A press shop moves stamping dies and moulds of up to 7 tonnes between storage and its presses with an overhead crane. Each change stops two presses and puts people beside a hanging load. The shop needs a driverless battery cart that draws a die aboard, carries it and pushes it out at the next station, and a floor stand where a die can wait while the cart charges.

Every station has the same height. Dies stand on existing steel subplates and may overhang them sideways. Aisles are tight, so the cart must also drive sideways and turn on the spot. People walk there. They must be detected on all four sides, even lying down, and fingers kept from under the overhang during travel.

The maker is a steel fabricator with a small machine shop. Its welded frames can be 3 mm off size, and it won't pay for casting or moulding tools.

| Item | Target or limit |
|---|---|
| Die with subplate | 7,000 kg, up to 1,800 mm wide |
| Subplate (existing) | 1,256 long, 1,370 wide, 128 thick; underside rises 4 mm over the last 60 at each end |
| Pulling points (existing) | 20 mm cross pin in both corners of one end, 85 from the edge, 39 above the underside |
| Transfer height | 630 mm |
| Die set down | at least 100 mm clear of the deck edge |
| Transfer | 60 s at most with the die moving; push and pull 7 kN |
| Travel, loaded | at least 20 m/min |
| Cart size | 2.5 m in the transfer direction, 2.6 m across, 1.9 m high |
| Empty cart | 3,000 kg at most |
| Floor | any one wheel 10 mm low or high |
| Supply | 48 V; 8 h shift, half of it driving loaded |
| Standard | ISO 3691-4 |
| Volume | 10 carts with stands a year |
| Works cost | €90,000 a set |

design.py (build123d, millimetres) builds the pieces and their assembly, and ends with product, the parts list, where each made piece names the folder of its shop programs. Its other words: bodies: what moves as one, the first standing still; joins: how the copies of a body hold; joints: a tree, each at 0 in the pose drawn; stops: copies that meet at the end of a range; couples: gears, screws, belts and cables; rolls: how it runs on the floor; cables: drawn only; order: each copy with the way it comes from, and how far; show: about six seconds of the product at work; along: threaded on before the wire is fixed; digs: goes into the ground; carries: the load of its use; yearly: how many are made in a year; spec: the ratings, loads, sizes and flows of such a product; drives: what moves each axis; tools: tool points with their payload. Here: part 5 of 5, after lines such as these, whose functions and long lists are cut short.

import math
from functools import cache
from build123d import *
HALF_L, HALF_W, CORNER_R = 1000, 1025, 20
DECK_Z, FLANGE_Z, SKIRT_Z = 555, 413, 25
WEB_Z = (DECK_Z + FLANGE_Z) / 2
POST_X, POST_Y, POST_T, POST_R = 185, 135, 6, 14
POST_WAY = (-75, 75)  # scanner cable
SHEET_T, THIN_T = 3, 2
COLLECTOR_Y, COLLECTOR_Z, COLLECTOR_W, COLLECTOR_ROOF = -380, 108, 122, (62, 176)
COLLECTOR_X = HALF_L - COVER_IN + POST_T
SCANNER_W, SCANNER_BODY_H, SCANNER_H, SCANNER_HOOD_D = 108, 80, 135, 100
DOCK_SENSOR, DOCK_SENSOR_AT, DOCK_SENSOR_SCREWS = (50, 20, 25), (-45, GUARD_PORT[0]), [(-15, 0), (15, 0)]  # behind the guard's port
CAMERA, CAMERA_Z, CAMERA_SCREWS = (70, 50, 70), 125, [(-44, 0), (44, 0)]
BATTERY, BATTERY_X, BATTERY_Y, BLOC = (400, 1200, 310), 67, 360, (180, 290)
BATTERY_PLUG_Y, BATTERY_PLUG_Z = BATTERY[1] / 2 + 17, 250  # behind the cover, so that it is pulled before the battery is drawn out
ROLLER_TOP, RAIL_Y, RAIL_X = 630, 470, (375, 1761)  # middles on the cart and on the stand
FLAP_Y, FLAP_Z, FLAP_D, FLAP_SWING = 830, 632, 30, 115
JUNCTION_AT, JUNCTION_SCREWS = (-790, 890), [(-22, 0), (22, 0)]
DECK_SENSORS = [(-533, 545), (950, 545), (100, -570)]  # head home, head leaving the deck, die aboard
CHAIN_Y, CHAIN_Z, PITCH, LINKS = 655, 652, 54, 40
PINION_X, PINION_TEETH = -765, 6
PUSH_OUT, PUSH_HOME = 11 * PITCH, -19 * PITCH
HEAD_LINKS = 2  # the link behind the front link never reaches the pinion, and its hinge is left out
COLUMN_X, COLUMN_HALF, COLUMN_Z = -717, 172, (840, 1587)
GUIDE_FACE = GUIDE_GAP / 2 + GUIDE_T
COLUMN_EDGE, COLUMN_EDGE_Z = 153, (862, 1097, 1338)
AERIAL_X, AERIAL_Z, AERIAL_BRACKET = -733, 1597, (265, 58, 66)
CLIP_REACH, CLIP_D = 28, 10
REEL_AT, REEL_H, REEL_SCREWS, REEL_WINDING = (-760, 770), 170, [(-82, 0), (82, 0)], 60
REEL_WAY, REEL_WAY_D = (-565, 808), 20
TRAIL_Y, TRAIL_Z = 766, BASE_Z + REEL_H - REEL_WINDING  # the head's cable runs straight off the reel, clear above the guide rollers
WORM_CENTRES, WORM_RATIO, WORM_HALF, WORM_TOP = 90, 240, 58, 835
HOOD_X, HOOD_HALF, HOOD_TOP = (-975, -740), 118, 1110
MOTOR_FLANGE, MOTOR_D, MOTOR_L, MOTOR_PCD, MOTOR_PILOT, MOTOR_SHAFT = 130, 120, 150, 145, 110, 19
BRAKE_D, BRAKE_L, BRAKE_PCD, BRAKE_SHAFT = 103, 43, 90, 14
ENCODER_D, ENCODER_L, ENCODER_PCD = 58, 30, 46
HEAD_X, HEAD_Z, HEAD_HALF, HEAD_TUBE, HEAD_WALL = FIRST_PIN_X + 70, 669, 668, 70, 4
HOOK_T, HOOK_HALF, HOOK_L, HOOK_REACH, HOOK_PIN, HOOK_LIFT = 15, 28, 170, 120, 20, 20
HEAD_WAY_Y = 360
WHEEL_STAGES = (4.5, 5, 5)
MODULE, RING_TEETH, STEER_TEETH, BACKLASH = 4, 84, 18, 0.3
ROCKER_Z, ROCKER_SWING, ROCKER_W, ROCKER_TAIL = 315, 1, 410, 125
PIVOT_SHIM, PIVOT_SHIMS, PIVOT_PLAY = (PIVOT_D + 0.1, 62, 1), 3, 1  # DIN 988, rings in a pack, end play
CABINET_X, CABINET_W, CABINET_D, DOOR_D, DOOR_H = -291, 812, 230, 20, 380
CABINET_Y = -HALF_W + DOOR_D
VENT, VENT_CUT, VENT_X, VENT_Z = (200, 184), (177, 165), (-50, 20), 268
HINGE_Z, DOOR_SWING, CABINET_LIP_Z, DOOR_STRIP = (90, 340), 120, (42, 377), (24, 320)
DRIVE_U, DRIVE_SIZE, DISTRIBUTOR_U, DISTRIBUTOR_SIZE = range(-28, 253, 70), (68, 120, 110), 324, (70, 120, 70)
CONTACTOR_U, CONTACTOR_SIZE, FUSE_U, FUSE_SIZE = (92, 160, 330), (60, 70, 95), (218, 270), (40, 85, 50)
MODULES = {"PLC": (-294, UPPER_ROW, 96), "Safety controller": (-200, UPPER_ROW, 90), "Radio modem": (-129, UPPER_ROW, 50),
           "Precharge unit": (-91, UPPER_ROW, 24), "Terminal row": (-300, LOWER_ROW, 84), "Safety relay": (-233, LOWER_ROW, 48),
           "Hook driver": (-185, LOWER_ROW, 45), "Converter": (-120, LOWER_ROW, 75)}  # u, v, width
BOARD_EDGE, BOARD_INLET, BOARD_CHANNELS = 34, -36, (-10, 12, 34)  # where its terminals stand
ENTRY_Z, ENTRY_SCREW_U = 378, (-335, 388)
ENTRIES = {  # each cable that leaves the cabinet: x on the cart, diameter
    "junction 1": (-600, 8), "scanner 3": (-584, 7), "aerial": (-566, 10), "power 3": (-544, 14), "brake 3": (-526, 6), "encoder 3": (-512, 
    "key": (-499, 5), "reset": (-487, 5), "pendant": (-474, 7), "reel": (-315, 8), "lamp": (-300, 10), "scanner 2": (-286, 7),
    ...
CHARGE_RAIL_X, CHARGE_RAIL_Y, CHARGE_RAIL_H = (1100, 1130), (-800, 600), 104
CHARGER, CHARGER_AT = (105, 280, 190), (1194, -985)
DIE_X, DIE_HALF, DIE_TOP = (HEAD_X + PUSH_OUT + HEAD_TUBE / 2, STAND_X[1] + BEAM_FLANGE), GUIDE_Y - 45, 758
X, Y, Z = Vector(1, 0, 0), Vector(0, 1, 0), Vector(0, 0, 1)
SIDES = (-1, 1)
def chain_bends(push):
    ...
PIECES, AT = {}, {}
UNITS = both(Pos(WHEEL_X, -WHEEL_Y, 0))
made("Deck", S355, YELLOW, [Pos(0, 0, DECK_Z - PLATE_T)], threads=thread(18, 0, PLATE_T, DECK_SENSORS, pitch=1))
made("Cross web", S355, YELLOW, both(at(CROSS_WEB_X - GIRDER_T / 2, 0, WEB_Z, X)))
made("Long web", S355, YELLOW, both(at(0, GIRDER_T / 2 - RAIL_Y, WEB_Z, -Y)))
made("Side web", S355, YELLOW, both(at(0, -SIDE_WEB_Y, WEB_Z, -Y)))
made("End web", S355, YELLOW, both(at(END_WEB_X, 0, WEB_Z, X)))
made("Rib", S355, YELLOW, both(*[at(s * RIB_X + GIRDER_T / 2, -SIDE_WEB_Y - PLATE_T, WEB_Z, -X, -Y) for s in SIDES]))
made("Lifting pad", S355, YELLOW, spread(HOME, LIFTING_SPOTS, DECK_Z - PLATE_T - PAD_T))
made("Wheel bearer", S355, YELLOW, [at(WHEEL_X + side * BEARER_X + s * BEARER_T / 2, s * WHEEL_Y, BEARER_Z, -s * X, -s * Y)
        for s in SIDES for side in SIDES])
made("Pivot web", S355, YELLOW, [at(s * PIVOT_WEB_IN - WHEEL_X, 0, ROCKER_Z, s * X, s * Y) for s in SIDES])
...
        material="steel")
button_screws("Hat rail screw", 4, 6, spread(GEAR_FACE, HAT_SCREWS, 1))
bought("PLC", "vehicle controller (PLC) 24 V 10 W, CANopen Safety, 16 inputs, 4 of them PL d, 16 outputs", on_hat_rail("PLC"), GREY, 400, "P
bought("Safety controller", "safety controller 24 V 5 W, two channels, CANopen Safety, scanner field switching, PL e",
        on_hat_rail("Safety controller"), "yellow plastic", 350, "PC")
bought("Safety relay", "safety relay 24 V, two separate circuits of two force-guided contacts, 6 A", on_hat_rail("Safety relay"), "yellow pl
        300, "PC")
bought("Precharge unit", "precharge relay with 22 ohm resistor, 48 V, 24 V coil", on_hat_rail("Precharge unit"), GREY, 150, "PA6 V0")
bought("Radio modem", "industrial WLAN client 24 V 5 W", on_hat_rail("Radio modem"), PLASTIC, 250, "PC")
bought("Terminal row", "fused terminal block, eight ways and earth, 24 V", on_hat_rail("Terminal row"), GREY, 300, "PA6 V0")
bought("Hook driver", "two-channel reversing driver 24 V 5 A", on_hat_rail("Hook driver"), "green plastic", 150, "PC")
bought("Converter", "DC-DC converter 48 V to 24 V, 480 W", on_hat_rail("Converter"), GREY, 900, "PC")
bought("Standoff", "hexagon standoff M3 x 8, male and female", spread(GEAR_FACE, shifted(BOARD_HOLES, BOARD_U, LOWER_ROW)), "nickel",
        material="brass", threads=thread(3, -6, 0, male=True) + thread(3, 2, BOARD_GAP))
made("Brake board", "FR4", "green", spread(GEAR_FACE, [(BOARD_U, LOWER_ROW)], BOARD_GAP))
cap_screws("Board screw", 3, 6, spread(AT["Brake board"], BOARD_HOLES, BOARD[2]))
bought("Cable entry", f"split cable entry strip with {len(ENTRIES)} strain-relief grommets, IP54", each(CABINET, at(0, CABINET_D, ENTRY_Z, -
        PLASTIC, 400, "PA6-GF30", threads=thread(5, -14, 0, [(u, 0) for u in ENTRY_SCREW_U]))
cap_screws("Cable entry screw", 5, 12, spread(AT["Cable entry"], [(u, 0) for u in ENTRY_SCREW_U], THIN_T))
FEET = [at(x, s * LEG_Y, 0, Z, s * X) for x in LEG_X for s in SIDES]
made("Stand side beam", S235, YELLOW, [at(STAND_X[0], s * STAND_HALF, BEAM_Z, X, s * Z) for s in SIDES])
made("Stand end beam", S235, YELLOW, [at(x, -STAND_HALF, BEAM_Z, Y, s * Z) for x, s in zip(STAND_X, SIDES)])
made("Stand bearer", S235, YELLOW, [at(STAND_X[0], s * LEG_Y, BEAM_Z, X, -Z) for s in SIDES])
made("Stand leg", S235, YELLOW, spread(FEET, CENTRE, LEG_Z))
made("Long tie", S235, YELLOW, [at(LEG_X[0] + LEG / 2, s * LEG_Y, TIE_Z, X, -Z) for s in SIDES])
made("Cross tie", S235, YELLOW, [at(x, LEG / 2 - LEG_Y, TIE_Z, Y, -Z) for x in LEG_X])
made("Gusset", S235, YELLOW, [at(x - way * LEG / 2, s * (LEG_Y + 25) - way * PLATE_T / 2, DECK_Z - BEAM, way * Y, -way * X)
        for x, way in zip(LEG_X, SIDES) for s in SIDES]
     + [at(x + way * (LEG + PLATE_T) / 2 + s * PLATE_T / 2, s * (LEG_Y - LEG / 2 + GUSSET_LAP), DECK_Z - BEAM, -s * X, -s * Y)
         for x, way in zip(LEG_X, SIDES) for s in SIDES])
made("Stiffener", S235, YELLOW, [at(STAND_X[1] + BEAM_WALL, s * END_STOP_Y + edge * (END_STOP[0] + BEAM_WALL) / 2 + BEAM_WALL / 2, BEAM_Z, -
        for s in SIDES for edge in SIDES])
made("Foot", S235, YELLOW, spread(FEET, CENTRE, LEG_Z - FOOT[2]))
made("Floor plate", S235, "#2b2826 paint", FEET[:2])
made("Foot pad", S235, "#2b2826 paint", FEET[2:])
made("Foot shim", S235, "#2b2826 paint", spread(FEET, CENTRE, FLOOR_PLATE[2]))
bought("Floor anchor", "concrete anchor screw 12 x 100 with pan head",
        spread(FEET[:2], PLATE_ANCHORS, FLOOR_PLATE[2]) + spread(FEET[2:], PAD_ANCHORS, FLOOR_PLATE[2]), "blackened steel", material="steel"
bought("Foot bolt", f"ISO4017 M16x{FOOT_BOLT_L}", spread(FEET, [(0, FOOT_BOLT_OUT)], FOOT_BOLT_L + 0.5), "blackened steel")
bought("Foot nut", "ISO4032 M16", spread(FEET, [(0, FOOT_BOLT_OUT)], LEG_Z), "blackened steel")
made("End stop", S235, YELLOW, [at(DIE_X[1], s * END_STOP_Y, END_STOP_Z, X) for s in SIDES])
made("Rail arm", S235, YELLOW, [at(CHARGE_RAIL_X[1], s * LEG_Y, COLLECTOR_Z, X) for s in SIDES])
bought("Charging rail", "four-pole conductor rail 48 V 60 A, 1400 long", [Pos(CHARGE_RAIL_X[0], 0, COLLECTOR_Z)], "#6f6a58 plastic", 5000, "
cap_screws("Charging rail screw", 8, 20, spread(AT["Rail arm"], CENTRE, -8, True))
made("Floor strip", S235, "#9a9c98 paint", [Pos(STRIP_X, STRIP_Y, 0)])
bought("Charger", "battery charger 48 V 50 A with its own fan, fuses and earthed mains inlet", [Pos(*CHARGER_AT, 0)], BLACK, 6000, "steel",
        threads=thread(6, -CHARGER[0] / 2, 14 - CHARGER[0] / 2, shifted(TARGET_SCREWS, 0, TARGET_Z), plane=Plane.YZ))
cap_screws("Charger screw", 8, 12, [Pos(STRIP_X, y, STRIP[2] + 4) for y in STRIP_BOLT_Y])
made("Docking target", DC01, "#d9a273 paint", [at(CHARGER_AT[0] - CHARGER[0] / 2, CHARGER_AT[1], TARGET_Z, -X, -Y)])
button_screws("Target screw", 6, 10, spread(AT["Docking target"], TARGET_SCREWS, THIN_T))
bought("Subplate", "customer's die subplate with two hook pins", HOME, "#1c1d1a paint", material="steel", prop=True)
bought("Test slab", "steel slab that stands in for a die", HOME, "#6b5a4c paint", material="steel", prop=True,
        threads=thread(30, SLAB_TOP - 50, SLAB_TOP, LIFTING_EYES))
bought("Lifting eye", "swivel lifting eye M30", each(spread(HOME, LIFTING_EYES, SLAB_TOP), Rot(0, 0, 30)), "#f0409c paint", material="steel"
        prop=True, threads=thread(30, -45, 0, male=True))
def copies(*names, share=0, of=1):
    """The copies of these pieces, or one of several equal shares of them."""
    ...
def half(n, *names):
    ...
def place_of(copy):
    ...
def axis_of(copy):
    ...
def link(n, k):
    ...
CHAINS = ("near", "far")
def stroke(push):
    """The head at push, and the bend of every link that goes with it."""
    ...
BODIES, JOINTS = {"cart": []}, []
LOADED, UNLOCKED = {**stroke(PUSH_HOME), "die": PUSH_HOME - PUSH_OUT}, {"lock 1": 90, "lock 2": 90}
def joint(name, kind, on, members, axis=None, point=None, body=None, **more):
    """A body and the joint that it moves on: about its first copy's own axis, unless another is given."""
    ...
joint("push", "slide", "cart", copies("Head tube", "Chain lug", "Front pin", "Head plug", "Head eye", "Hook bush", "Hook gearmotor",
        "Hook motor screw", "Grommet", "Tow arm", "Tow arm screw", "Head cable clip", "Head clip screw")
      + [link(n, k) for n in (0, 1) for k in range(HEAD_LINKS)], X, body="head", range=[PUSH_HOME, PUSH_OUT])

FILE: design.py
joint("line shaft", "hinge", "cart", copies("Worm wheel", "Line shaft", "Worm wheel key", "Coupling", "Coupling disc", "Coupling key",
        "Coupling set screw", "Chain pinion", "Pinion bearing inner"))
joint("push rotor", "hinge", "cart", ["Motor rotor-3", "Brake disc-3", "Worm-1"])
joint("station", "slide", "cart", copies("Stand end beam", "Stand side beam", "Stand bearer", "Stand leg", "Long tie", "Cross tie", "Gusset",
        "Stiffener", "Foot", "Floor plate", "Foot pad", "Foot shim", "Floor anchor", "Foot bolt", "Foot nut", "End stop", "Rail arm", "Charging rail",
        "Charging rail screw", "Floor strip", "Charger", "Charger screw", "Docking target", "Target screw", "Stand guide bar", "Guide bed",
        "Guide bar screw")
      + half(1, "Riser", "Roller rail", "Entry rail", "Roller pin", "Load roller inner", "Rail screw", "Guide post", "Guide bearing inner"),
      Y, range=[-2500, 0], loose=True, after=LOADED)
joint("die", "slide", "cart", copies("Subplate", "Test slab", "Lifting eye"), X, (DIE_X[0], 0, ROLLER_TOP), range=[PUSH_HOME - PUSH_OUT, 0],
        lifts_off=True, comes_out=True, after=stroke(PUSH_HOME))
joint("right door", "hinge", "cart", half(1, "Hinge leaf") + copies("Right door", "Outlet filter", "Door lock", "Lock nut"), Z,
        range=[0, DOOR_SWING], holds_by="hand", after=UNLOCKED)
joint("left door", "hinge", "cart", half(0, "Hinge leaf") + copies("Left door", "Door strip", "Filter fan"), -Z, range=[0, DOOR_SWING],
        holds_by="hand", after={**UNLOCKED, "right door": 90})
CARRIER = ("Slewing race", "Slewing race bolt", "Steering gearmotor", "Steering bolt", "Steering encoder", "Steering encoder screw")
UNIT_ON, CASTOR_ON = ("cart", "rocker"), ("rocker", "cart")
joint("rocker", "hinge", "cart", copies("Rocker bush", "Rocker side", "Rocker plate") + half(1, *CARRIER) + half(0, "Castor plate", "Castor bolt"), X,
        range=[-ROCKER_SWING, ROCKER_SWING], holds_by="load")
for roller in copies("Tray roller"):
    joint(roller.lower().replace("-", " "), "hinge", "cart", [roller])

for n, s in enumerate(SIDES):
    number = n + 1
    joint(f"lock {number}", "hinge", "right door", half(n, "Lock spindle", "Lock cam"), range=[0, 90], holds_by=half(n, "Lock spindle", "Door lock"))
    joint(f"steering {number}", "hinge", UNIT_ON[n],
            half(n, "Slewing gear", "Slewing gear bolt", "Fork plate", "Fork screw", "Fork cheek", "Wheel bearing outer", "Wheel gearbox",
            "Wheel gearbox bolt")
          + copies("Motor stator", "Motor bolt", "Brake magnet", "Brake screw", "Motor encoder", "Motor encoder screw", share=n, of=3),
              body=f"fork {number}", range=[-90, 90])
    joint(f"steering pinion {number}", "hinge", UNIT_ON[n],
            half(n, "Steering shaft", "Steering pinion", "Steering key", "Pinion washer", "Pinion screw"))
    joint(f"wheel {number}", "hinge", f"fork {number}",
            half(n, "Tyre", "Wheel centre", "Axle", "Wheel key", "Axle key", "Hub spacer", "Wheel bearing inner", "Wheel gearbox output"))
    joint(f"wheel rotor {number}", "hinge", f"fork {number}", [f"Motor rotor-{number}", f"Brake disc-{number}", f"Wheel gearbox input-{number}"])
    joint(f"slow layshaft {number}", "hinge", f"fork {number}", half(n, "Slow layshaft"))
    joint(f"fast layshaft {number}", "hinge", f"fork {number}", half(n, "Fast layshaft"))
    joint(f"castor {number}", "hinge", CASTOR_ON[n], half(n, "Castor fork"))
    for wheel in half(n, "Castor wheel"):
        joint(f"castor wheel {wheel[-1]}", "hinge", f"castor {number}", [wheel])
    joint(f"hook {number}", "hinge", "head", half(n, "Hook spindle", "Hook", "Hook pin", "Hook motor shaft"), Y, range=[0, HOOK_LIFT])
    joint(f"side guard {number}", "hinge", "cart", half(n, "Flap lever", "Flap shaft", "Flap arm", "Flap bar", "Flap collar", "Flap pin",
            "Flap handle", "Flap washer"), range=[0, FLAP_SWING], holds_by="hand", after=LOADED)  # its weight lays it on either stop
    for k, bend in chain_bends(0).items():
        joint(f"{CHAINS[n]} link {k}", "hinge", f"{CHAINS[n]} link {k - 1}" if k > HEAD_LINKS else "head",
                [link(n, k)] + half(n, "Tail pin") * (k == LINKS - 1), Y, range=[-abs(bend) - 0.01, 360 / PINION_TEETH - bend + 0.01], limp=True)
    for roller in half(n, "Load roller"):
        joint(roller.lower().replace("-", " "), "hinge", ("cart", "station")[n], [roller])
    for roller, ring in zip(half(n, "Guide roller"), half(n, "Guide bearing outer")):
        joint(roller.lower().replace("-", " "), "hinge", ("cart", "station")[n], [roller, ring])

COUPLES = [
    {"follows": "line shaft", "drive": "push", "ratio": -360 / (PINION_TEETH * PITCH), "between": ["Chain pinion-1", link(0, 21)], "unit": True},
    {"follows": "push rotor", "drive": "line shaft", "ratio": WORM_RATIO, "between": ["Worm-1", "Worm wheel-1"], "unit": True},
    *[{"follows": f"slow layshaft {n}", "drive": f"wheel {n}", "ratio": -WHEEL_STAGES[0],
        "between": [f"Slow layshaft-{n}", f"Wheel gearbox output-{n}"], "unit": True} for n in (1, 2)],
    *[{"follows": f"fast layshaft {n}", "drive": f"slow layshaft {n}", "ratio": -WHEEL_STAGES[1],
        "between": [f"Fast layshaft-{n}", f"Slow layshaft-{n}"], "unit": True} for n in (1, 2)],
    *[{"follows": f"wheel rotor {n}", "drive": f"fast layshaft {n}", "ratio": WHEEL_STAGES[2],
        "between": [f"Wheel gearbox input-{n}", f"Fast layshaft-{n}"], "unit": True} for n in (1, 2)],
    *[{"follows": f"steering pinion {n}", "drive": f"steering {n}", "ratio": -RING_TEETH / STEER_TEETH,
        "between": [f"Steering pinion-{n}", f"Slewing gear-{n}"]} for n in (1, 2)],
]


# ---------------------------------------------------------------- joins
def joined(kind, these, those):
    """Each of these to its fellow among those; the longer list is shared out evenly."""
    these, those = (copies(side) if isinstance(side, str) else side for side in (these, those))
    count = max(len(these), len(those))
    return [[these[k * len(these) // count], those[k * len(those) // count], kind] for k in range(count)]


RAILS = [rail for pair in zip(copies("Roller rail"), copies("Entry rail")) for rail in pair]
WEBS = copies("Cross web", "Long web", "Side web", "End web", "Pivot web", "Rib")
JOINS = [  # welds are MAG, mostly fillets; the stainless aerial bracket is TIG-welded with 309L. Every thread gets medium threadlocker
    *joined("weld", WEBS + copies("Wheel bearer", "Lifting pad", "Cart guide bar", "Track bed", "Rear lug", "Front lug") + half(0, "Riser"), "Deck"),
    *joined("weld", WEBS + copies("Rocker stop", "Scanner post", "Corner post", "Mullion", "Sill hanger", "Cable hanger", "Tray strap"),
        "Lower flange"),
    *joined("weld", "Wheel bearer", "Long web"), *joined("weld", "Lifting pad", "Long web"), *joined("weld", copies("Pivot web") * 2, "Long web"),
    *joined("weld", "Castor pad", half(1, "Wheel bearer")), *joined("weld", "Rocker side", "Rocker plate"),
    *joined("weld", copies("Battery stop", "Tray strap"), "Battery tray"),
    *joined("weld", "Rib", "Side web"), *joined("weld", "Scanner shelf", "Scanner post"), *joined("weld", "Sill", ["Corner post-1", "Sill hanger-1"]),
    *joined("weld", "Collector bracket", copies("Mullion")[-1:]), *joined("weld", "Guide post", copies("Cart guide bar", "Stand guide bar")),
    *joined("weld", "Flap arm", "Flap bar"), *joined("weld", "Flap lever", "Flap shaft"), *joined("weld", "Chain lug", "Head tube"),
    *joined("weld", "Bumper back", copies("Column shell")[::2]), *joined("weld", "Aerial bracket", ["Column shell-1"]),
        *joined("weld", "Hood back", "Motor hood"), *joined("weld", "Shaft guard end", "Shaft guard"), *joined("weld", "Slot filler", "Base plate"),
    *joined("weld", "Hood lid", copies("Motor hood", "Hood back")), *joined("weld", "Hood foot", copies("Motor hood", "Hood back")),
    *joined("weld", copies("Cabinet wall", "Panel spacer"), "Cabinet shell"), *joined("weld", "Hinge socket", "Cabinet wall"),
        *joined("weld", "Door strip", "Left door"), *joined("weld", "Hinge leaf", copies("Left door", "Right door")),
    *[pair for beam in copies("Stand end beam") for pair in joined("weld", copies("Stand side beam", "Stand bearer"), [beam])],
    *joined("weld", "Stand leg", copies("Stand bearer") * 2), *joined("weld", "Stand leg", copies("Long tie") * 2),
        *joined("weld", "Stand leg", "Cross tie"),
    *joined("weld", "Gusset", copies("Stand leg") * 2), *joined("weld", half(0, "Gusset"), copies("Stand bearer") * 2),
        *joined("weld", "Foot", "Stand leg"), *joined("weld", "Rail arm", half(0, "Stand leg")),
    *joined("weld", copies("End stop", "Stiffener"), ["Stand end beam-2"]), *joined("weld", half(1, "Riser"), "Stand bearer"),
        *joined("weld", "Guide bed", "Stand side beam"), *joined("weld", "Floor strip", ["Floor plate-1"]),
    *joined("press", "Roller pin", RAILS), *joined("press", "Guide bearing outer", "Guide roller"),
    *joined("glue", "Guide bearing inner", "Guide post"),  # the standing ring slips on, with retaining compound
    *joined("press", "Flap stop pin", "Rear lug"), *joined("press", "Flap pin", "Flap shaft"), *joined("press", "Pinion bearing inner", "Chain pinion"),
    *joined("press", "Hook bush", "Head plug"), *joined("press", "Hook pin", "Hook"), *joined("press", "Front pin", "Chain lug"),
    *joined("press", "Wheel centre", "Axle"),  # only a tight fit: the key drives the wheel and the spacers place it
    *joined("press", "Wheel bearing inner", "Axle"), *joined("press", "Rocker bush", "Rocker side"), *joined("press", "Clinch nut", "Shaft guard"),
    *joined("snap", copies("Filter fan", "Outlet filter"), copies("Left door", "Right door")), *joined("snap", copies(*MODULES), "Hat rail"),
    *joined("glue", copies("Side plaque", "Rating plaque", "Column plaque"), ["Side web-1", "End web-1", "Column shell-1"]),
]


# ---------------------------------------------------------------- order of assembly
def put(these, way=None, travel=2500):
    these = copies(these) if isinstance(these, str) else these
    return [{"put": these, **({"from": [round(v, 5) for v in way], "travel": travel} if way else {})}]


def led(these, *moves):
    """What has no straight way in: its moves, from its place outward."""
    return [{"put": copies(these) if isinstance(these, str) else these, "path": [[round(v, 3) + 0 for v in move] for move in moves]}]


def driven(these, sense=1):
    """Screws, pins and covers come in along their own axes; those that point the same way make one step."""
    ways = {}
    for copy in copies(these) if isinstance(these, str) else these:
        ways.setdefault(tuple(round(sense * v, 5) + 0 for v in axis_of(copy)), []).append(copy)
    return [step for way, same in ways.items() for step in put(same, way)]


def group(name, steps, way=None):
    return [{"group": name, "steps": steps}] + put([f"@{name}"], way)


def motor_steps(n):
    mine = lambda *names: copies(*names, share=n, of=3)
    steps = put(mine("Motor stator", "Motor rotor")) + driven(mine("Brake magnet",
            "Brake disc")) + driven(mine("Brake screw")) + driven(mine("Motor encoder")) + driven(mine("Motor encoder screw"))
    return group(f"motor {n + 1}", steps, axis_of(mine("Motor stator")[0])) + driven(mine("Motor bolt"))


def castor_steps(n):
    return put(half(n, "Castor plate", "Castor fork", "Castor wheel"), -Z) + driven(half(n, "Castor bolt"))


def drive_unit_steps(n, plate, fixing):
    """plate: the steps that build what carries it; fixing: those that fasten this to the chassis."""
    mine = lambda *names: half(n, *names)
    out = axis_of(mine("Axle")[0])
    steps = put(mine("Axle")) + put(mine("Wheel key"), Z) + put(mine("Wheel centre", "Tyre"), -out)
    for k, s in enumerate(SIDES):
        steps += put([mine("Hub spacer")[k]], s * out) + put([mine("Wheel bearing inner")[k], mine("Wheel bearing outer")[k]],
                s * out) + put([mine("Fork cheek")[k]], s * out)
    steps += put(mine("Fork plate"), Z) + driven(mine("Fork screw")) + put(mine("Slewing gear", "Slewing race"), Z) + driven(mine("Slewing gear bolt"))
    steps += put(mine("Axle key"), Z, 30)
    gearmotor = {"group": f"gearmotor {n + 1}", "steps": put(mine("Wheel gearbox", "Wheel gearbox output", "Slow layshaft", "Fast layshaft",
            "Wheel gearbox input")) + motor_steps(n)}
    carrier = (plate + put(mine("Steering gearmotor", "Steering shaft"), Z) + driven(mine("Steering bolt")) + put(mine("Steering key"), Z.cross(out), 30)
            + put(mine("Steering pinion"), -Z) + put(mine("Pinion washer"), -Z) + driven(mine("Pinion screw")) + driven(mine("Steering encoder"))
            + driven(mine("Steering encoder screw")))
    steps += group(f"carrier {n + 1}", carrier, Z) + driven(mine("Slewing race bolt"))
    return (group(f"drive unit {n + 1}", steps, -Z) + fixing + [gearmotor] + led([f"@gearmotor {n + 1}"], out * 105, Z * -600)
            + led(mine("Wheel gearbox bolt"), out * 125, Z * -600))


def running_gear_steps():
    rocker = put("Rocker plate") + put("Rocker side", -Z) + driven("Rocker bush")
    shims = [step for k in range(PIVOT_SHIMS) for step in put(copies("Rocker shim")[k::PIVOT_SHIMS], -Z)]  # grease keeps them until the pin is in
    pivot = shims + driven("Rocker pin") + put("Pin keeper", -Z) + driven("Keeper screw")
    return (drive_unit_steps(0, put("Drive plate"), driven("Drive plate bolt"))
            + drive_unit_steps(1, rocker, pivot) + castor_steps(0) + castor_steps(1))


def tray_steps():
    return [step for n, s in enumerate(SIDES) for step in led(half(n, "Tray roller stud", "Tray roller"), -s * 60 * X, Y * 1500)
            + led(half(n, "Tray roller nut"), s * 30 * X, Z * -600)]


def roller_steps(n):
    steps = []
    for k in range(4 * n, 4 * n + 4):
        mine = lambda *names: copies(*names, share=k, of=len(RAILS))
        steps += group(f"roller rail {k + 1}", put([RAILS[k]]) + put(mine("Load roller", "Load roller inner"), Z) + driven(mine("Roller pin")), Z)
    steps += driven(half(n, "Rail screw"))
    for roller, *rings in zip(half(n, "Guide roller"), half(n, "Guide bearing inner"), half(n, "Guide bearing outer")):
        steps += group(f"{roller.lower()} with its bearing", put([roller]) + put(rings, -Z), Z)
    return steps


def column_steps(n):
    mine = lambda *names: half(n, *names)
    plates, shells = mine("Guide plate"), mine("Column shell")
    steps = put(plates[:1]) + put(mine("Column spacer", "Front block"), Y) + put(mine("Chain pinion"), Y) + put(plates[1:], Y)
    for k, s in enumerate(SIDES):
        steps += put([mine("Cheek")[k]], s * Y)
    steps += driven(mine("Cheek screw")) + driven(mine("Pinion bearing inner",
            "Pinion bearing outer")) + driven(mine("Bearing housing")) + driven(mine("Housing screw",
            "Pinion cover")) + driven(mine("Pinion cover screw"))
    steps += group(f"front shell {n + 1}", put(shells[:1]) + put(mine("Bumper back"), X) + (put("Aerial bracket", -Y) if n == 0 else []),
            -Y) + put(shells[1:], Y)
    steps += driven(mine("Cable clip")) + driven(mine("Column screw", "Column edge screw"))
    steps += group("lamp cap", put(mine("Column cap")) + driven(copies("Lamp base", "Lamp dome")) + driven("Lamp nut"),
            Z) if n else driven(mine("Column cap"))
    steps += driven(mine("Column cap screw")) + driven(mine("Bumper", "Buffer")) + driven(mine("Bumper washer")) + driven(mine("Bumper screw"))
    return group(f"column {n + 1}", steps + put(mine("Coupling key")[1:], Z), SIDES[n] * Y)


def push_pull_steps():
    steps = put("Base plate") + put("Slot filler", Z) + put(copies("Worm gearbox", "Worm wheel", "Worm"), Z) + driven("Worm gearbox bolt")
    for n, s in enumerate(SIDES):
        steps += group(f"keyed shaft {n + 1}", put(half(n, "Line shaft")) + put(half(n, "Worm wheel key") + half(n, "Coupling key")[:1], Z), s * Y)
        steps += put(half(n, "Coupling", "Coupling disc"), s * Y) + column_steps(n)
    steps += driven("Cheek foot screw") + driven("Coupling set screw")
    for n, s in enumerate(SIDES):
        guard = put(half(n, "Shaft guard")) + put(half(n, "Shaft guard end"), s * Y) + driven(half(n, "Clinch nut"))
        steps += [{"group": f"shaft guard {n + 1}", "steps": guard}] + led([f"@shaft guard {n + 1}"], s * 4.5 * Y, Z * 1200)
    steps += driven("Shaft guard screw") + motor_steps(2)
    steps += group("hood", put("Motor hood") + put("Hood back", Y) + put("Hood lid", Z) + put("Hood foot", -Z)
            + driven(copies("Key switch", "Reset button", "Pendant socket"))
            + led(copies("Key contacts", "Reset contacts", "Pendant terminals"), X * 20, Z * -600), Z) + driven("Hood screw")
    return group("push-pull unit", steps, Z) + led("Base bolt", Z * 300, X * -600) + driven("Cable reel") + driven("Reel screw")


def head_steps():
    steps = put("Head tube") + put("Chain lug", -X) + put("Grommet", -X)
    for n, s in enumerate(SIDES):
        mine = lambda *names: half(n, *names)
        drive = (put(mine("Hook gearmotor", "Hook motor shaft")) + driven(mine("Hook spindle")) + driven(mine("Head plug"))
                + driven(mine("Hook bush")) + driven(mine("Hook motor screw")))
        steps += group(f"hook drive {n + 1}", drive, s * Y) + driven(mine("Head eye")) + put(mine("Hook"), s * Y) + driven(mine("Hook pin"))
    chains = [{"put": [link(n, k) for k in range(LINKS)] + half(n, "Tail pin"), "in_place": "threaded"} for n in (0, 1)]  # wound in tail first by the pinions
    steps += put("Tow arm", Z) + driven(copies("Tow arm screw", "Head cable clip")) + driven("Head clip screw")
    return chains + group("cross head", steps, Z) + driven("Front pin")


def side_guard_steps(n):
    mine = lambda *names: half(n, *names)
    return (put(mine("Flap stop pin"), -X) + driven(mine("Flap sensor")) + led(copies("Sensor nut")[2 * n:2 * n + 2], X * 80, Z * 1200)
            + group(f"flap {n + 1}", put(mine("Flap bar")) + put(mine("Flap arm"), -SIDES[n] * Y), Z)
            + group(f"flap shaft {n + 1}", put(mine("Flap shaft")) + put(mine("Flap lever"), -X) + driven(mine("Flap handle"))
                + put(mine("Flap washer"), X), -X) + put(mine("Flap collar"), X) + driven(mine("Flap pin")))


def cabinet_steps():
    box = put("Cabinet shell") + put("Panel spacer", -Y)
    for n, s in enumerate(SIDES):
        box += put(half(n, "Cabinet wall"), s * X) + put(half(n, "Hinge socket"), s * X)
    gear = (put("Mounting plate") + driven(copies("Servo drive", "Distributor", "Contactor", "Main fuse", "Branch fuse", "Charge contactor",
            "Hat rail", "Standoff")) + driven(copies("Control gear screw", "Hat rail screw"))
            + driven(copies(*MODULES)) + driven("Brake board") + driven("Board screw"))
    left = put("Left door") + put(half(0, "Hinge leaf"), -X) + put("Door strip", Y) + driven("Filter fan")
    right = put("Right door") + put(half(1, "Hinge leaf"), X) + driven(copies("Outlet filter", "Door lock", "Lock spindle")) + driven("Lock nut")
    cams = [{**put([cam], -Y)[0], "turn": {"at": list(place_of(cam).position), "axis": [0, 1, 0], "angle": 90}} for cam in copies("Lock cam")]
    return (group("cabinet", box + put("Cable entry", Y) + led("Cable entry screw", Y * -40, Z * -100, Y * -600), -Y)
            + led("Cabinet bolt", Z * -100, Y * -600) + group("control gear", gear, -Y) + driven("Mounting plate screw")
            + group("left door", left, -Y) + cams + group("right door", right, -Y) + put("Hinge pin", -Z))


def stand_steps():
    anchored = [step for k, plate in enumerate(copies("Floor plate", "Foot pad"))
            for step in group(f"anchored plate {k + 1}", put([plate]) + driven(copies("Floor anchor", share=k, of=len(FEET))), -Z)]
    steps = (put(["Stand end beam-1"]) + put(copies("Stand bearer", "Stand side beam"), X) + put(["Stand end beam-2"], X) + put("Stand leg", -Z)
            + put("Gusset", -Z) + put(copies("Long tie", "Cross tie"), -Z)
             + put("Foot", -Z) + put("Rail arm", -X) + put("Stiffener", X) + put("End stop", X)
             + put(half(1, "Riser") + copies("Guide bed"), Z) + put("Stand guide bar", Z) + put(half(1, "Guide post"), Z) + driven("Guide bar screw")
             + put("Foot shim", -Z) + anchored + put("Floor strip", -Y)
             + [step for s in SIDES for step in put([c for c in copies("Foot nut") if s * place_of(c).position.Y > 0], s * Y)] + driven("Foot bolt")
             + roller_steps(1) + put("Charging rail", -X) + driven("Charging rail screw") + put("Charger", Z) + driven("Charger screw")
                 + driven("Docking target") + driven("Target screw"))
    return group("stand", steps, X) + put("Subplate", Z) + put("Test slab", Z) + driven("Lifting eye")


ORDER = (
    put("Deck") + put("Cross web", -Z) + put("Long web", -Z) + put(copies("Wheel bearer", "Pivot web", "Lifting pad"), -Z) + put("Side web", -Z)
    + put("End web", -Z) + put("Rib", -Z) + put("Lower flange", -Z)
    + put(copies("Castor pad", "Rocker stop", "Scanner post", "Corner post", "Mullion", "Sill hanger", "Cable hanger"), -Z)
    + group("battery tray", put("Battery tray") + put("Battery stop", -Y) + put("Tray strap", Z), -Z)
    + put(copies("Scanner shelf", "Sill"), -Z) + put("Collector bracket", X)
    + put(half(0, "Riser") + copies("Track bed"), Z) + put(copies("Cart guide bar", "Rear lug", "Front lug"), Z) + put(half(0, "Guide post"), Z)
    + driven(copies("Frame grommet", "Reel grommet", "Deck sensor", "Floor camera")) + driven(copies("Sensor nut")[4:] + copies("Camera screw"))
    + tray_steps() + running_gear_steps()
    + roller_steps(0) + driven(copies("Chain track", "Junction box")) + driven("Track washer") + driven(copies("Track screw", "Junction screw"))
    + push_pull_steps() + head_steps() + side_guard_steps(0) + side_guard_steps(1) + cabinet_steps()
    + put(["Outrigger-1"], -Y) + put(["Outrigger-2"], Y) + driven(copies("Outrigger screw", "Post grommet", "Dock sensor")) + driven("Dock sensor screw")
    + [step for n, way in enumerate((-Y, Y, -Y, Y)) for step in put(copies("Scanner body", "Scanner hood", share=n, of=4), way)]
    + driven("Scanner screw") + put(["Scanner guard-1"], X) + put(["Scanner guard-2"], -X) + driven("Guard screw")
    + [step for n in (0, 1) for step in group(f"stop button {n + 1}",
        put(half(n, "Stop plate")) + driven(half(n, "Stop button")) + driven(half(n, "Stop contacts"), -1), SIDES[n] * Y)]
        + driven("Stop plate screw")
    + driven(copies("Aerial base", "Aerial dome")) + led("Aerial nut", Z * -30, Y * -600) + driven("Collector") + driven("Collector screw")
    + put("Battery", Y) + put("Battery bracket", Y) + led(half(0, "Battery screw"), Z * 40, Y * 600) + driven(half(1, "Battery screw"))
    + driven(copies(*COVERS)) + driven("Cover screw") + driven(copies("Side plaque", "Rating plaque", "Column plaque")) + stand_steps()
)


# ---------------------------------------------------------------- cables
def cable(d, *corners, finish="black rubber"):
    """Straight runs between corners, with bends of 3.3 diameters. A name among the corners says which body carries those after it."""
    body, stops = "cart", []
    for corner in corners:
        if isinstance(corner, str):
            body = corner
        else:
            stops.append((body, Vector(corner)))
    ways = [(b - a).normalized() for (_, a), (_, b) in zip(stops, stops[1:])]
    through = [(*stops[0], ways[0])]
    for (body, point), before, after in zip(stops[1:], ways, ways[1:]):
        run = 3.3 * d * math.tan(math.radians(before.get_angle(after)) / 2)
        through += [(body, point - before * run, before), (body, point + after * run, after)] if run > 0.5 else [(body, point, after)]
    return {"d": d, "finish": finish, "through": [[body, [round(v, 2) for v in point], [round(v, 4) for v in way]]
            for body, point, way in through + [(*stops[-1], ways[-1])]]}


def point_of(copy, *point):
    return (place_of(copy) * Pos(*point)).position


def terminal(copy, across, row=1):
    """A terminal in the upper (1) or lower (-1) row of a unit in the cabinet, or on its face between them."""
    name = copy.rpartition("-")[0]
    size = {"drive": DRIVE_SIZE, "distributor": DISTRIBUTOR_SIZE, "contactor": CONTACTOR_SIZE, "fuse": FUSE_SIZE}.get(name.lower().split()[-1])
    up, out = (size[1] / 2 - 7, size[2] - 20 * (abs(row) > 0.8)) if size else (BOARD_EDGE, 15.5) if name == "Brake board" else (38, 60)
    return point_of(copy, across, row * up, out)


def loop(a, b, *outs):
    """From a toward the doors, across, and back to b; outs say how far its two corners stand from the mounting plate."""
    return [a, *[(end.X, GEAR_FACE[0].position.Y - out, end.Z) for end, out in zip((a, b), outs)], b]


def feeder(name, *route):
    """From its terminal through its grommet and along a route; None in a corner keeps the figure of the corner before."""
    (x, d), seat, outs = ENTRIES[name], FEEDERS[name][:3], FEEDERS[name][3:]
    corners = loop(terminal(*seat), Vector(x, CABINET_Y + CABINET_D + 7, ENTRY_Z), *outs)
    last = corners[-1]
    for corner in route:
        if not isinstance(corner, str):
            corner = last = tuple(old if new is None else new for old, new in zip(last, corner))
        corners.append(corner)
    return cable(d, *corners)


def to(x=None, y=None, z=None):
    return x, y, z


def drive_unit_cables(n):
    """Up into the frame, through its webs, and down the open middle of the slewing ring."""
    here = lambda x, y, z: (UNITS[n - 1] * Pos(x, y, z)).position
    cables = []
    for name, x, y, end in (("power", 2, -80, point_of(f"Motor stator-{n}", *MOTOR_SOCKET)),
            ("brake", -14, -66, point_of(f"Brake magnet-{n}", *BRAKE_LEAD)),
                            ("encoder", -26, -56, point_of(f"Motor encoder-{n}", *ENCODER_SOCKET))):
        cables.append(feeder(f"{name} {n}", to(y=-700), to(z=WEB_Z), to(y=here(x, y, 0).Y), here(x, y, WEB_Z), f"fork {n}", here(x, 112, 280),
                to(end.X, end.Y), end))
    side = lambda y, x: [to(y=y), to(z=WEB_Z), to(x=x)] if n == 1 else [to(y=y), to(z=WEB_Z - 14)]
    return cables + [
        feeder(f"angle {n}", *side(-685, 230), to(y=here(0, -322, 0).Y), here(-75, -322, WEB_Z), here(-75, -125, 503), UNIT_ON[n - 1],
                here(0, -125, 503), point_of(f"Steering encoder-{n}", *ENCODER_SOCKET)),
        feeder(f"steering {n}", *side(-700, 215), to(y=here(0, -338, 0).Y), here(290, -338, WEB_Z), UNIT_ON[n - 1], here(290, -254, 446),
                point_of(f"Steering gearmotor-{n}", 250, -50, 48)),
        feeder(f"stop {n}", *side(-715, 200), to(y=here(0, -400, 0).Y), here(-180, -400, WEB_Z), here(20, -432, WEB_Z),
                point_of(f"Stop contacts-{n}", -15, 0, -30)),
        feeder(f"scanner {n}", *[to(y=-735), to(x=160)] * (n == 1), to(y=here(0, -375, 0).Y), here(270, -375, ENTRY_Z), to(z=196),
                point_of(f"Scanner body-{n}", 0, SCANNER_W / 2, 40))]


def flap_cables(n):
    s, tails = SIDES[n], sorted((point_of(sensor, 0, 0, -95) for sensor in half(n, "Flap sensor")), key=lambda p: abs(p.Y))
    return [cable(5, tails[0], tails[0] + X * 30, (-860, s * 830, 590), (JUNCTION_AT[0], s * 830, 590),
            point_of(f"Junction box-{n + 1}", 0, -s * 22, 35)),
            cable(5, tails[1], (JUNCTION_AT[0], tails[1].Y, FLAP_Z), (JUNCTION_AT[0], tails[1].Y, DECK_Z + 50))]


MOTOR_SOCKET, BRAKE_LEAD, ENCODER_SOCKET = (MOTOR_D / 2 + 22, 0, 85), (BRAKE_D / 2, 0, 25), (ENCODER_D / 2 + 10, 0, ENCODER_L / 2)
BATTERY_PLUG = point_of("Battery-1", -40, BATTERY_PLUG_Y, BATTERY_PLUG_Z)
DOCK_SOCKET = point_of("Dock sensor-1", -DOCK_SENSOR[0] / 2, 0, DOCK_SENSOR[2] / 2)
OUTRIGGER_SOCKET = (10, SCANNER_W / 2, POST_WAY[1] - SKIRT_Z - POST_T)
CLIP_X, CLIP_Y = COLUMN_X - COLUMN_EDGE - CLIP_REACH, CHAIN_Y + GUIDE_FACE + SHEET_T + CLIP_D / 2 + 1

# Supply rails
#   48 V, 160 A (35 mm2): battery, main fuse, two 250 A contactors in series, distributor; minus is insulated from the frame.
#       Each servo drive has its own pair of leads and its own fuse there: 10 mm2 and 50 A for drives 1 to 3, 4 mm2 and 20 A for 4 and 5.
#       At a start contactor 2 closes first, and the precharge unit fills the drives' capacitors before contactor 1 closes.
#   48 V, 50 A charge (16 mm2): charger, rail, collector, "charge plus" and "charge minus", charge contactor, 63 A fuse, main fuse.
#       "pilot" takes the pilot and earth brushes to the terminal row. The brushes are dead until the pilot and the dock sensor both answer.
#       The charger's mains lead belongs to the building and ends at its inlet
#   24 V, 20 A: main fuse, 16 A fuse, converter, fused terminal row, then PLC, safety controller, modem, fan, safety relay and the logic of the
#       drives, which keeps their encoders counting through a stop. The key switch enables the converter, by "key".
#   24 V, 5 A safe, twice: safety relay to the hook driver, and safety relay to the brake board.
# Stops
#   A scanner cuts the hook driver, whose motors' spring brakes then hold, and the drives ramp down at their rated torque; after 0.7 s the
#   safety controller takes their torque off and cuts the brake board. A stop button does the same, then opens both contactors, and
#   the cart stays so until the reset button is pressed.
#   The scanners' fields follow speed and steering angle. The cart travels only with the head home and both side guards up, and the head
#   runs out only when docked.
# Loads, and the cables that reach them
#   wheel motors: drives 3 and 2, "power 1, 2" (4 x 6 mm2) and "encoder 1, 2"; push-pull motor: drive 1, "power 3" and "encoder 3".
#   their brakes (1 A each): brake board, "brake 1 to 3".
#   steering gearmotors with their brakes: drives 5 and 4, "steering 1, 2"; their encoders: "angle 1, 2".
#   hook gearmotors with their brakes and switches: hook driver, "reel", the reel's slip ring and its trailing cable.
#   scanners, stop buttons, reset button, dock sensor and head-home sensor: safety controller, "scanner 1 to 4", "stop 1, 2", "reset", "dock"
#       and "sensor 1". The safety controller passes their states and the scanners' contours to the PLC.
#   floor camera, the other deck sensors, side guard sensors, beacon with sounder and pendant socket: PLC, "camera", "sensor 2, 3",
#       "junction 1, 2", "lamp" and "pendant"; aerial: modem, "aerial". The side guard sensors take the PLC's safe inputs, and it passes
#       their states to the safety controller by CANopen Safety.
FEEDERS = {  # unit, place across it, row, how far its corners stand out
    "junction 1": ("PLC-1", 10, 1, 110, 123),
    "junction 2": ("PLC-1", 30, 1, 137, 158),
    "sensor 2": ("PLC-1", -40, -1, 151, 173),
    "sensor 3": ("PLC-1", 20, -1, 132, 182),
    "camera": ("PLC-1", 20, 1, 147, 177),
    "lamp": ("PLC-1", -20, -1, 120, 97),
    "pendant": ("PLC-1", -20, 1, 125, 161),
    "scanner 1": ("Safety controller-1", 20, -1, 140, 197),
    "scanner 2": ("Safety controller-1", 20, 1, 119, 106),
    "scanner 3": ("Safety controller-1", -20, 1, 98, 98),
    "scanner 4": ("Safety controller-1", -10, -1, 127, 121),
    "stop 1": ("Safety controller-1", -40, -1, 135, 187),
    "stop 2": ("Safety controller-1", -30, 1, 121, 197),
    "reset": ("Safety controller-1", 40, 1, 84, 115),
    "dock": ("Safety controller-1", -40, 1, 131, 205),
    "sensor 1": ("Safety controller-1", 40, -1, 136, 168),
    "aerial": ("Radio modem-1", 20, -1, 107, 89),
    "power 3": ("Servo drive-1", 22, 1, 208, 119),
    "encoder 3": ("Servo drive-1", -22, 1, 132, 116),
    "power 2": ("Servo drive-2", -22, 1, 126, 177),
    "encoder 2": ("Servo drive-2", 22, 1, 148, 113),
    "power 1": ("Servo drive-3", 0, 1, 115, 193),
    "encoder 1": ("Servo drive-3", 22, 1, 121, 141),
    "steering 2": ("Servo drive-4", 0, 1, 170, 161),
    "angle 2": ("Servo drive-4", 22, 1, 146, 133),
    "steering 1": ("Servo drive-5", 22, 1, 127, 208),
    "angle 1": ("Servo drive-5", 0, 1, 135, 148),
    "brake 3": ("Brake board-1", -10, 1, 101, 98),
    "brake 2": ("Brake board-1", 12, 1, 203, 102),
    "brake 1": ("Brake board-1", 34, 1, 187, 89),
    "reel": ("Hook driver-1", -5, 1, 152, 80),
    "battery plus": ("Main fuse-1", -10, 1, 123, 116),
    "battery minus": ("Distributor-1", 20, 0, 193, 194),
    "charge plus": ("Charge contactor-1", -20, -1, 186, 134),
    "charge minus": ("Charge contactor-1", 0, -1, 200, 138),
    "pilot": ("Terminal row-1", 15, -1, 184, 178),
    "key": ("Converter-1", -30, 1, 99, 86),
}
BUS_ROWS = (-0.86, -0.97, -1.08)  # CAN, safe torque off and the 24 V logic supply, from drive to drive
WIRES = [  # diameter, from, to, how far its corners stand out
    (12, ("Main fuse-1", 10, -1), ("Contactor-2", 0, 1), 190, 174),
    (12, ("Contactor-2", 20, -1), ("Contactor-1", 0, -1), 183, 186),
    (12, ("Contactor-1", 20, -1), ("Distributor-1", 0, -1), 188, 90),
    (9, ("Main fuse-1", -10, -1), ("Branch fuse-1", -10, 1), 144, 137),
    (9, ("Branch fuse-1", 10, 1), ("Charge contactor-1", 20, -1), 165, 120),
    (9, ("Distributor-1", 20, -1), ("Charge contactor-1", 20, 1), 197, 197),
    (5, ("PLC-1", -30, -1), ("Charge contactor-1", 0, 1), 151, 154),
    (5, ("Branch fuse-1", 10, -1), ("Converter-1", 10, 1), 111, 123),
    (5, ("Distributor-1", 20, -0.6), ("Converter-1", 10, -1), 193, 158),
    (7, ("Converter-1", -30, -1), ("Terminal row-1", -5, 1), 203, 125),
    (4, ("Contactor-2", -20, -1), ("Precharge unit-1", 5, 1), 94, 139),
    (4, ("Precharge unit-1", -5, 1), ("Distributor-1", 20, -0.3), 206, 185),
    (4, ("PLC-1", -10, 1), ("Precharge unit-1", -5, -1), 134, 104),
    (5, ("Terminal row-1", 25, 1), ("PLC-1", -40, 1), 157, 128),
    (5, ("Terminal row-1", -15, 1), ("Safety controller-1", -30, -1), 156, 88),
    (5, ("Terminal row-1", 15, 1), ("Radio modem-1", 10, 1), 102, 181),
    (6, ("Terminal row-1", -35, -1), ("Safety relay-1", -5, 1), 165, 165),
    (5, ("Terminal row-1", -25, -1), ("Servo drive-1", -17, -1.08), 173, 173),
    (5, ("Safety controller-1", 30, -1), ("Safety relay-1", 5, 1), 80, 124),
    (6, ("Safety relay-1", -15, 1), ("Hook driver-1", -5, -1), 166, 110),
    (6, ("Safety relay-1", 15, -1), ("Brake board-1", -36, 1), 175, 80),
    (5, ("Safety controller-1", -20, -1), ("Contactor-1", -20, -1), 128, 140),
    (5, ("Safety controller-1", 10, -1), ("Contactor-2", -20, 1), 150, 198),
    (5, ("Safety controller-1", -10, 1), ("Servo drive-1", -17, -0.97), 113, 211),
    (5, ("Safety controller-1", 10, 1), ("PLC-1", -10, -1), 86, 107),
    (5, ("PLC-1", -30, 1), ("Servo drive-1", -17, -0.86), 139, 130),
    (5, ("PLC-1", 40, 1), ("Radio modem-1", 0, -1), 106, 95),
    (5, ("PLC-1", 0, -1), ("Hook driver-1", 5, 1), 130, 166),
    (4, ("PLC-1", 10, -1), ("Brake board-1", -18, -1), 127, 96),
    (4, ("PLC-1", 30, -1), ("Brake board-1", 4, -1), 104, 135),
    (4, ("PLC-1", 40, -1), ("Brake board-1", 26, -1), 99, 198),
    (7, ("Distributor-1", 0, 1), ("Servo drive-1", -5, -0.88), 151, 196),
    (7, ("Distributor-1", -20, 1), ("Servo drive-1", 5, -1.05), 144, 126),
    (7, ("Distributor-1", 20, 1), ("Servo drive-2", -5, -0.88), 160, 192),
    (7, ("Distributor-1", -20, 0.6), ("Servo drive-2", 5, -1.05), 120, 147),
    (7, ("Distributor-1", 20, 0.3), ("Servo drive-3", -5, -0.88), 162, 202),
    (7, ("Distributor-1", -20, 0.3), ("Servo drive-3", 5, -1.05), 130, 134),
    (5, ("Distributor-1", -20, -0.3), ("Servo drive-4", -5, -0.88), 123, 123),
    (5, ("Distributor-1", -20, -0.6), ("Servo drive-4", 5, -1.05), 199, 102),
    (5, ("Distributor-1", -20, -1), ("Servo drive-5", -5, -0.88), 120, 103),
    (5, ("Distributor-1", 20, 0.6), ("Servo drive-5", 5, -1.05), 80, 176),
    *[(5, (f"Servo drive-{n}", 17, row), (f"Servo drive-{n + 1}", -17, row), 112, 112) for n in range(1, 5) for row in BUS_ROWS],
]
CABLES = [
    *[cable(d, *loop(terminal(*a), terminal(*b), *outs)) for d, a, b, *outs in WIRES],
    cable(5, terminal("Terminal row-1", -35), point_of("Terminal row-1", -35, 38, 200), (-682, -995, 158), "left door", (-682, -995, 300),
            point_of("Filter fan-1", -VENT_CUT[0] / 2, 32, -30)),
    *drive_unit_cables(1), *drive_unit_cables(2), *flap_cables(0), *flap_cables(1),
    *[feeder(f"battery {pole}", to(y=700), to(y=860, z=BATTERY_PLUG.Z + 9 * s), to(y=BATTERY_PLUG.Y), to(x=BATTERY_PLUG.X))
        for pole, s in zip(("minus", "plus"), SIDES)],
    *[feeder(name, to(y=lane), to(x=x), to(y=COLLECTOR_Y + u), to(z=COLLECTOR_Z + v), to(x=COLLECTOR_X))
        for name, lane, x, u, v in (("charge plus", -269, 968, -18, 5), ("charge minus", -281, 956, -6, 5), ("pilot", -292, 945, -12, -8))],
    feeder("camera", to(y=-350), to(x=BATTERY_X - 60), to(z=CAMERA_Z + 110), point_of("Floor camera-1", 0, 75, 45),
            point_of("Floor camera-1", 0, CAMERA[1] / 2, 45)),
    feeder("dock", to(y=-745), to(x=150), to(y=-885), to(x=800), to(z=DOCK_SOCKET.Z), to(y=DOCK_SOCKET.Y), DOCK_SOCKET),
    feeder("junction 1", to(y=-732), to(x=-860), to(y=-905), to(z=590), point_of("Junction box-1", -32, -8, 35)),
    feeder("junction 2", to(y=905), to(x=-860), to(z=590), point_of("Junction box-2", -32, 8, 35)),
    *[feeder(f"scanner {n}", *way, to(x=s * (HALF_L + POST_WAY[0])), to(z=POST_WAY[1]), to(y=point_of(f"Scanner body-{n}", *OUTRIGGER_SOCKET).Y),
            point_of(f"Scanner body-{n}", *OUTRIGGER_SOCKET)) for n, s, way in ((3, -1, [to(y=-722)]), (4, 1, [to(y=-259), to(x=320), to(y=900)]))],
    feeder("aerial", to(y=-700), to(x=-935), to(z=630), (CLIP_X, -CLIP_Y, 835), to(z=1355), (-915, -705, 1470), (-865, AERIAL.position.Y, 1545),
            to(x=AERIAL_X), to(z=AERIAL_Z - 14)),
    feeder("power 3", to(y=-685), to(x=-968), to(y=-94), to(z=600), (-962, -107, 920), point_of("Motor stator-3", MOTOR_D / 2 + 12, -22, 85)),
    feeder("brake 3", to(y=-673), to(x=-926), to(-956, -643), to(y=-78), to(z=1010),
            point_of("Brake magnet-3", 0.64 * BRAKE_D / 2, -0.77 * BRAKE_D / 2, 25)),
    feeder("encoder 3", to(y=-665), to(x=-922), to(-948, -639), to(y=-88), to(z=1043), to(x=PINION_X - WORM_CENTRES),
            point_of("Motor encoder-3", *ENCODER_SOCKET)),
    *[feeder(name, to(y=lane_y), to(x=lane_x), to(y=y), to(x=x), to(z=600), (HOOD_X[0] + depth, 102, 850), to(z=place_of(back).position.Z),
            point_of(back, 15, 0, -depth))
        for name, lane_y, lane_x, x, y, back, depth in (("key", -657, -915, -970, 83, "Key contacts-1", 20),
            ("reset", -650, -907, -962, 91, "Reset contacts-1", 29), ("pendant", -642, -898, -953, 99, "Pendant terminals-1", 39))],
    feeder("lamp", to(y=840), to(x=-935), to(y=700), to(z=650), (CLIP_X, CLIP_Y, 835), to(z=1600), point_of("Lamp base-1", -13, 2, 10)),
    feeder("reel", to(y=REEL_WAY[1]), to(x=-400), to(z=512), to(x=REEL_WAY[0]), to(z=665), to(x=-620, z=735), to(x=-695, z=750),
            point_of("Cable reel-1", 25, REEL_WAY[1] - REEL_AT[1], REEL_H)),
    feeder("sensor 1", to(y=-670), to(z=502), to(144, -500), to(y=570), to(x=-400), to(*DECK_SENSORS[0]), point_of("Deck sensor-1", 0, 0, -95)),
    feeder("sensor 2", to(y=-672), to(z=502), to(156, -502), to(y=570), to(x=820), to(*DECK_SENSORS[1]), point_of("Deck sensor-2", 0, 0, -95)),
    feeder("sensor 3", to(y=-678), to(z=502), to(*DECK_SENSORS[2]), point_of("Deck sensor-3", 0, 0, -95)),
    cable(8, (REEL_AT[0] + 36, TRAIL_Y, TRAIL_Z), "head", (HEAD_X - 20, TRAIL_Y, TRAIL_Z), (HEAD_X + 36, TRAIL_Y, TRAIL_Z), (HEAD_X + 36, 710, 718),
            (HEAD_X - 25, 655, 718), (HEAD_X - 25, 570, 718), (HEAD_X - 70, 520, 718), (HEAD_X - 70, 440, HEAD_Z + 12),
            (HEAD_X - 70, HEAD_WAY_Y, HEAD_Z + 12), (HEAD_X, HEAD_WAY_Y, HEAD_Z + 12), point_of("Hook gearmotor-2", 12, 0, -200)),
    cable(6, "head", point_of("Hook gearmotor-2", -12, 0, -200), point_of("Hook gearmotor-1", -12, 0, -200)),
    *[cable(d, "station", point_of("Charger-1", 0, CHARGER[1] / 2, z), (CHARGER_AT[0], -770, z), (CHARGE_RAIL_X[1], -770, z))
        for d, z in ((10, 98), (10, 112), (8, 126))],  # plus, minus, and pilot with earth
]

STEP, DRIVE_OFF = PITCH // 3, 1200
SHOW = [
    *[{"move": stroke(push), "seconds": 0.03, "steady": True} for push in range(STEP, PUSH_OUT + 1, STEP)],
    {"move": {"hook 1": HOOK_LIFT, "hook 2": HOOK_LIFT}, "seconds": 0.5},
    *[{"move": {**stroke(push), "die": push - PUSH_OUT}, "seconds": 0.03, "steady": True} for push in range(PUSH_OUT - STEP, PUSH_HOME - 1, -STEP)],
    {"move": {"side guard 1": FLAP_SWING, "side guard 2": FLAP_SWING}, "seconds": 0.6},
    {"move": {"roll": DRIVE_OFF, "station": -DRIVE_OFF}, "seconds": 1.8},
    {"move": {"steering 1": 90, "steering 2": 90}, "seconds": 0.8},
]

product = {
    "name": "Die transfer cart AGV, 7 t",
    "yearly": 10,
    "pieces": PIECES,
    "bodies": BODIES,
    "joins": JOINS,
    "joints": JOINTS,
    "couples": COUPLES,
    "stops": [
        {"joint": "push", "at": PUSH_HOME, "between": ["Head tube-1", "Buffer-1"]},
        *[{"joint": "rocker", "at": s * ROCKER_SWING, "between": ["Rocker plate-1", stop]} for s, stop in zip(SIDES, copies("Rocker stop"))],
        *[{"joint": f"side guard {n}", "at": end, "between": [f"Flap lever-{n}", f"Flap stop pin-{n}"]} for n in (1, 2) for end in (0, FLAP_SWING)],
        *[{"joint": door.lower(), "at": DOOR_SWING, "between": [f"{door}-1", f"Hinge socket-{n}"]}
            for door, n in (("Left door", 1), ("Right door", 3))],
    ],
    "digs": copies("Floor anchor"),
    "rolls": {"along": [0, 1, 0], "wheels": [[f"wheel {n}", f"Tyre-{n}"] for n in (1, 2)]
        + [[f"castor wheel {n}", f"Castor wheel-{n}"] for n in (1, 2, 3, 4)]},
    "drives": [
        # 4.8 N m x 112.5 x 0.9; 3000 rpm gives 25 m/min
        *[{"joint": f"wheel {n}", "by": [f"Motor stator-{n}", f"Motor rotor-{n}"], "rated": 485, "peak": 900, "speed": 159, "brake": True}
            for n in (1, 2)],
        # 140 N m x 84 / 18 x 0.95
        *[{"joint": f"steering {n}", "by": [f"Steering gearmotor-{n}", f"Steering shaft-{n}"], "rated": 600, "peak": 900, "speed": 19, "brake": True}
            for n in (1, 2)],
        # held to 2.9 of its 4.8 N m, x 240 x 0.55 on pinions of 324 mm a turn, so that one chain can take it all; 1500 rpm
        {"joint": "push", "by": ["Motor stator-3", "Motor rotor-3"], "rated": 7400, "peak": 7400, "speed": 33, "brake": True},
        *[{"joint": f"hook {n}", "by": [f"Hook gearmotor-{n}", f"Hook motor shaft-{n}"], "rated": 30, "peak": 45, "speed": 15, "brake": True}
            for n in (1, 2)],
    ],
    "tools": [{"on": "Roller rail-1", "at": [sum(DIE_X) / 2 + PUSH_HOME - PUSH_OUT, 0, ROLLER_TOP], "payload_kg": 7000}],
    "carries": [{"on": half(0, "Roller rail", "Entry rail"), "newtons": 68700}],
    "cables": CABLES,
    "order": ORDER,
    "show": SHOW,
    "spec": {"grams": 2800000, "volts": 48},
}
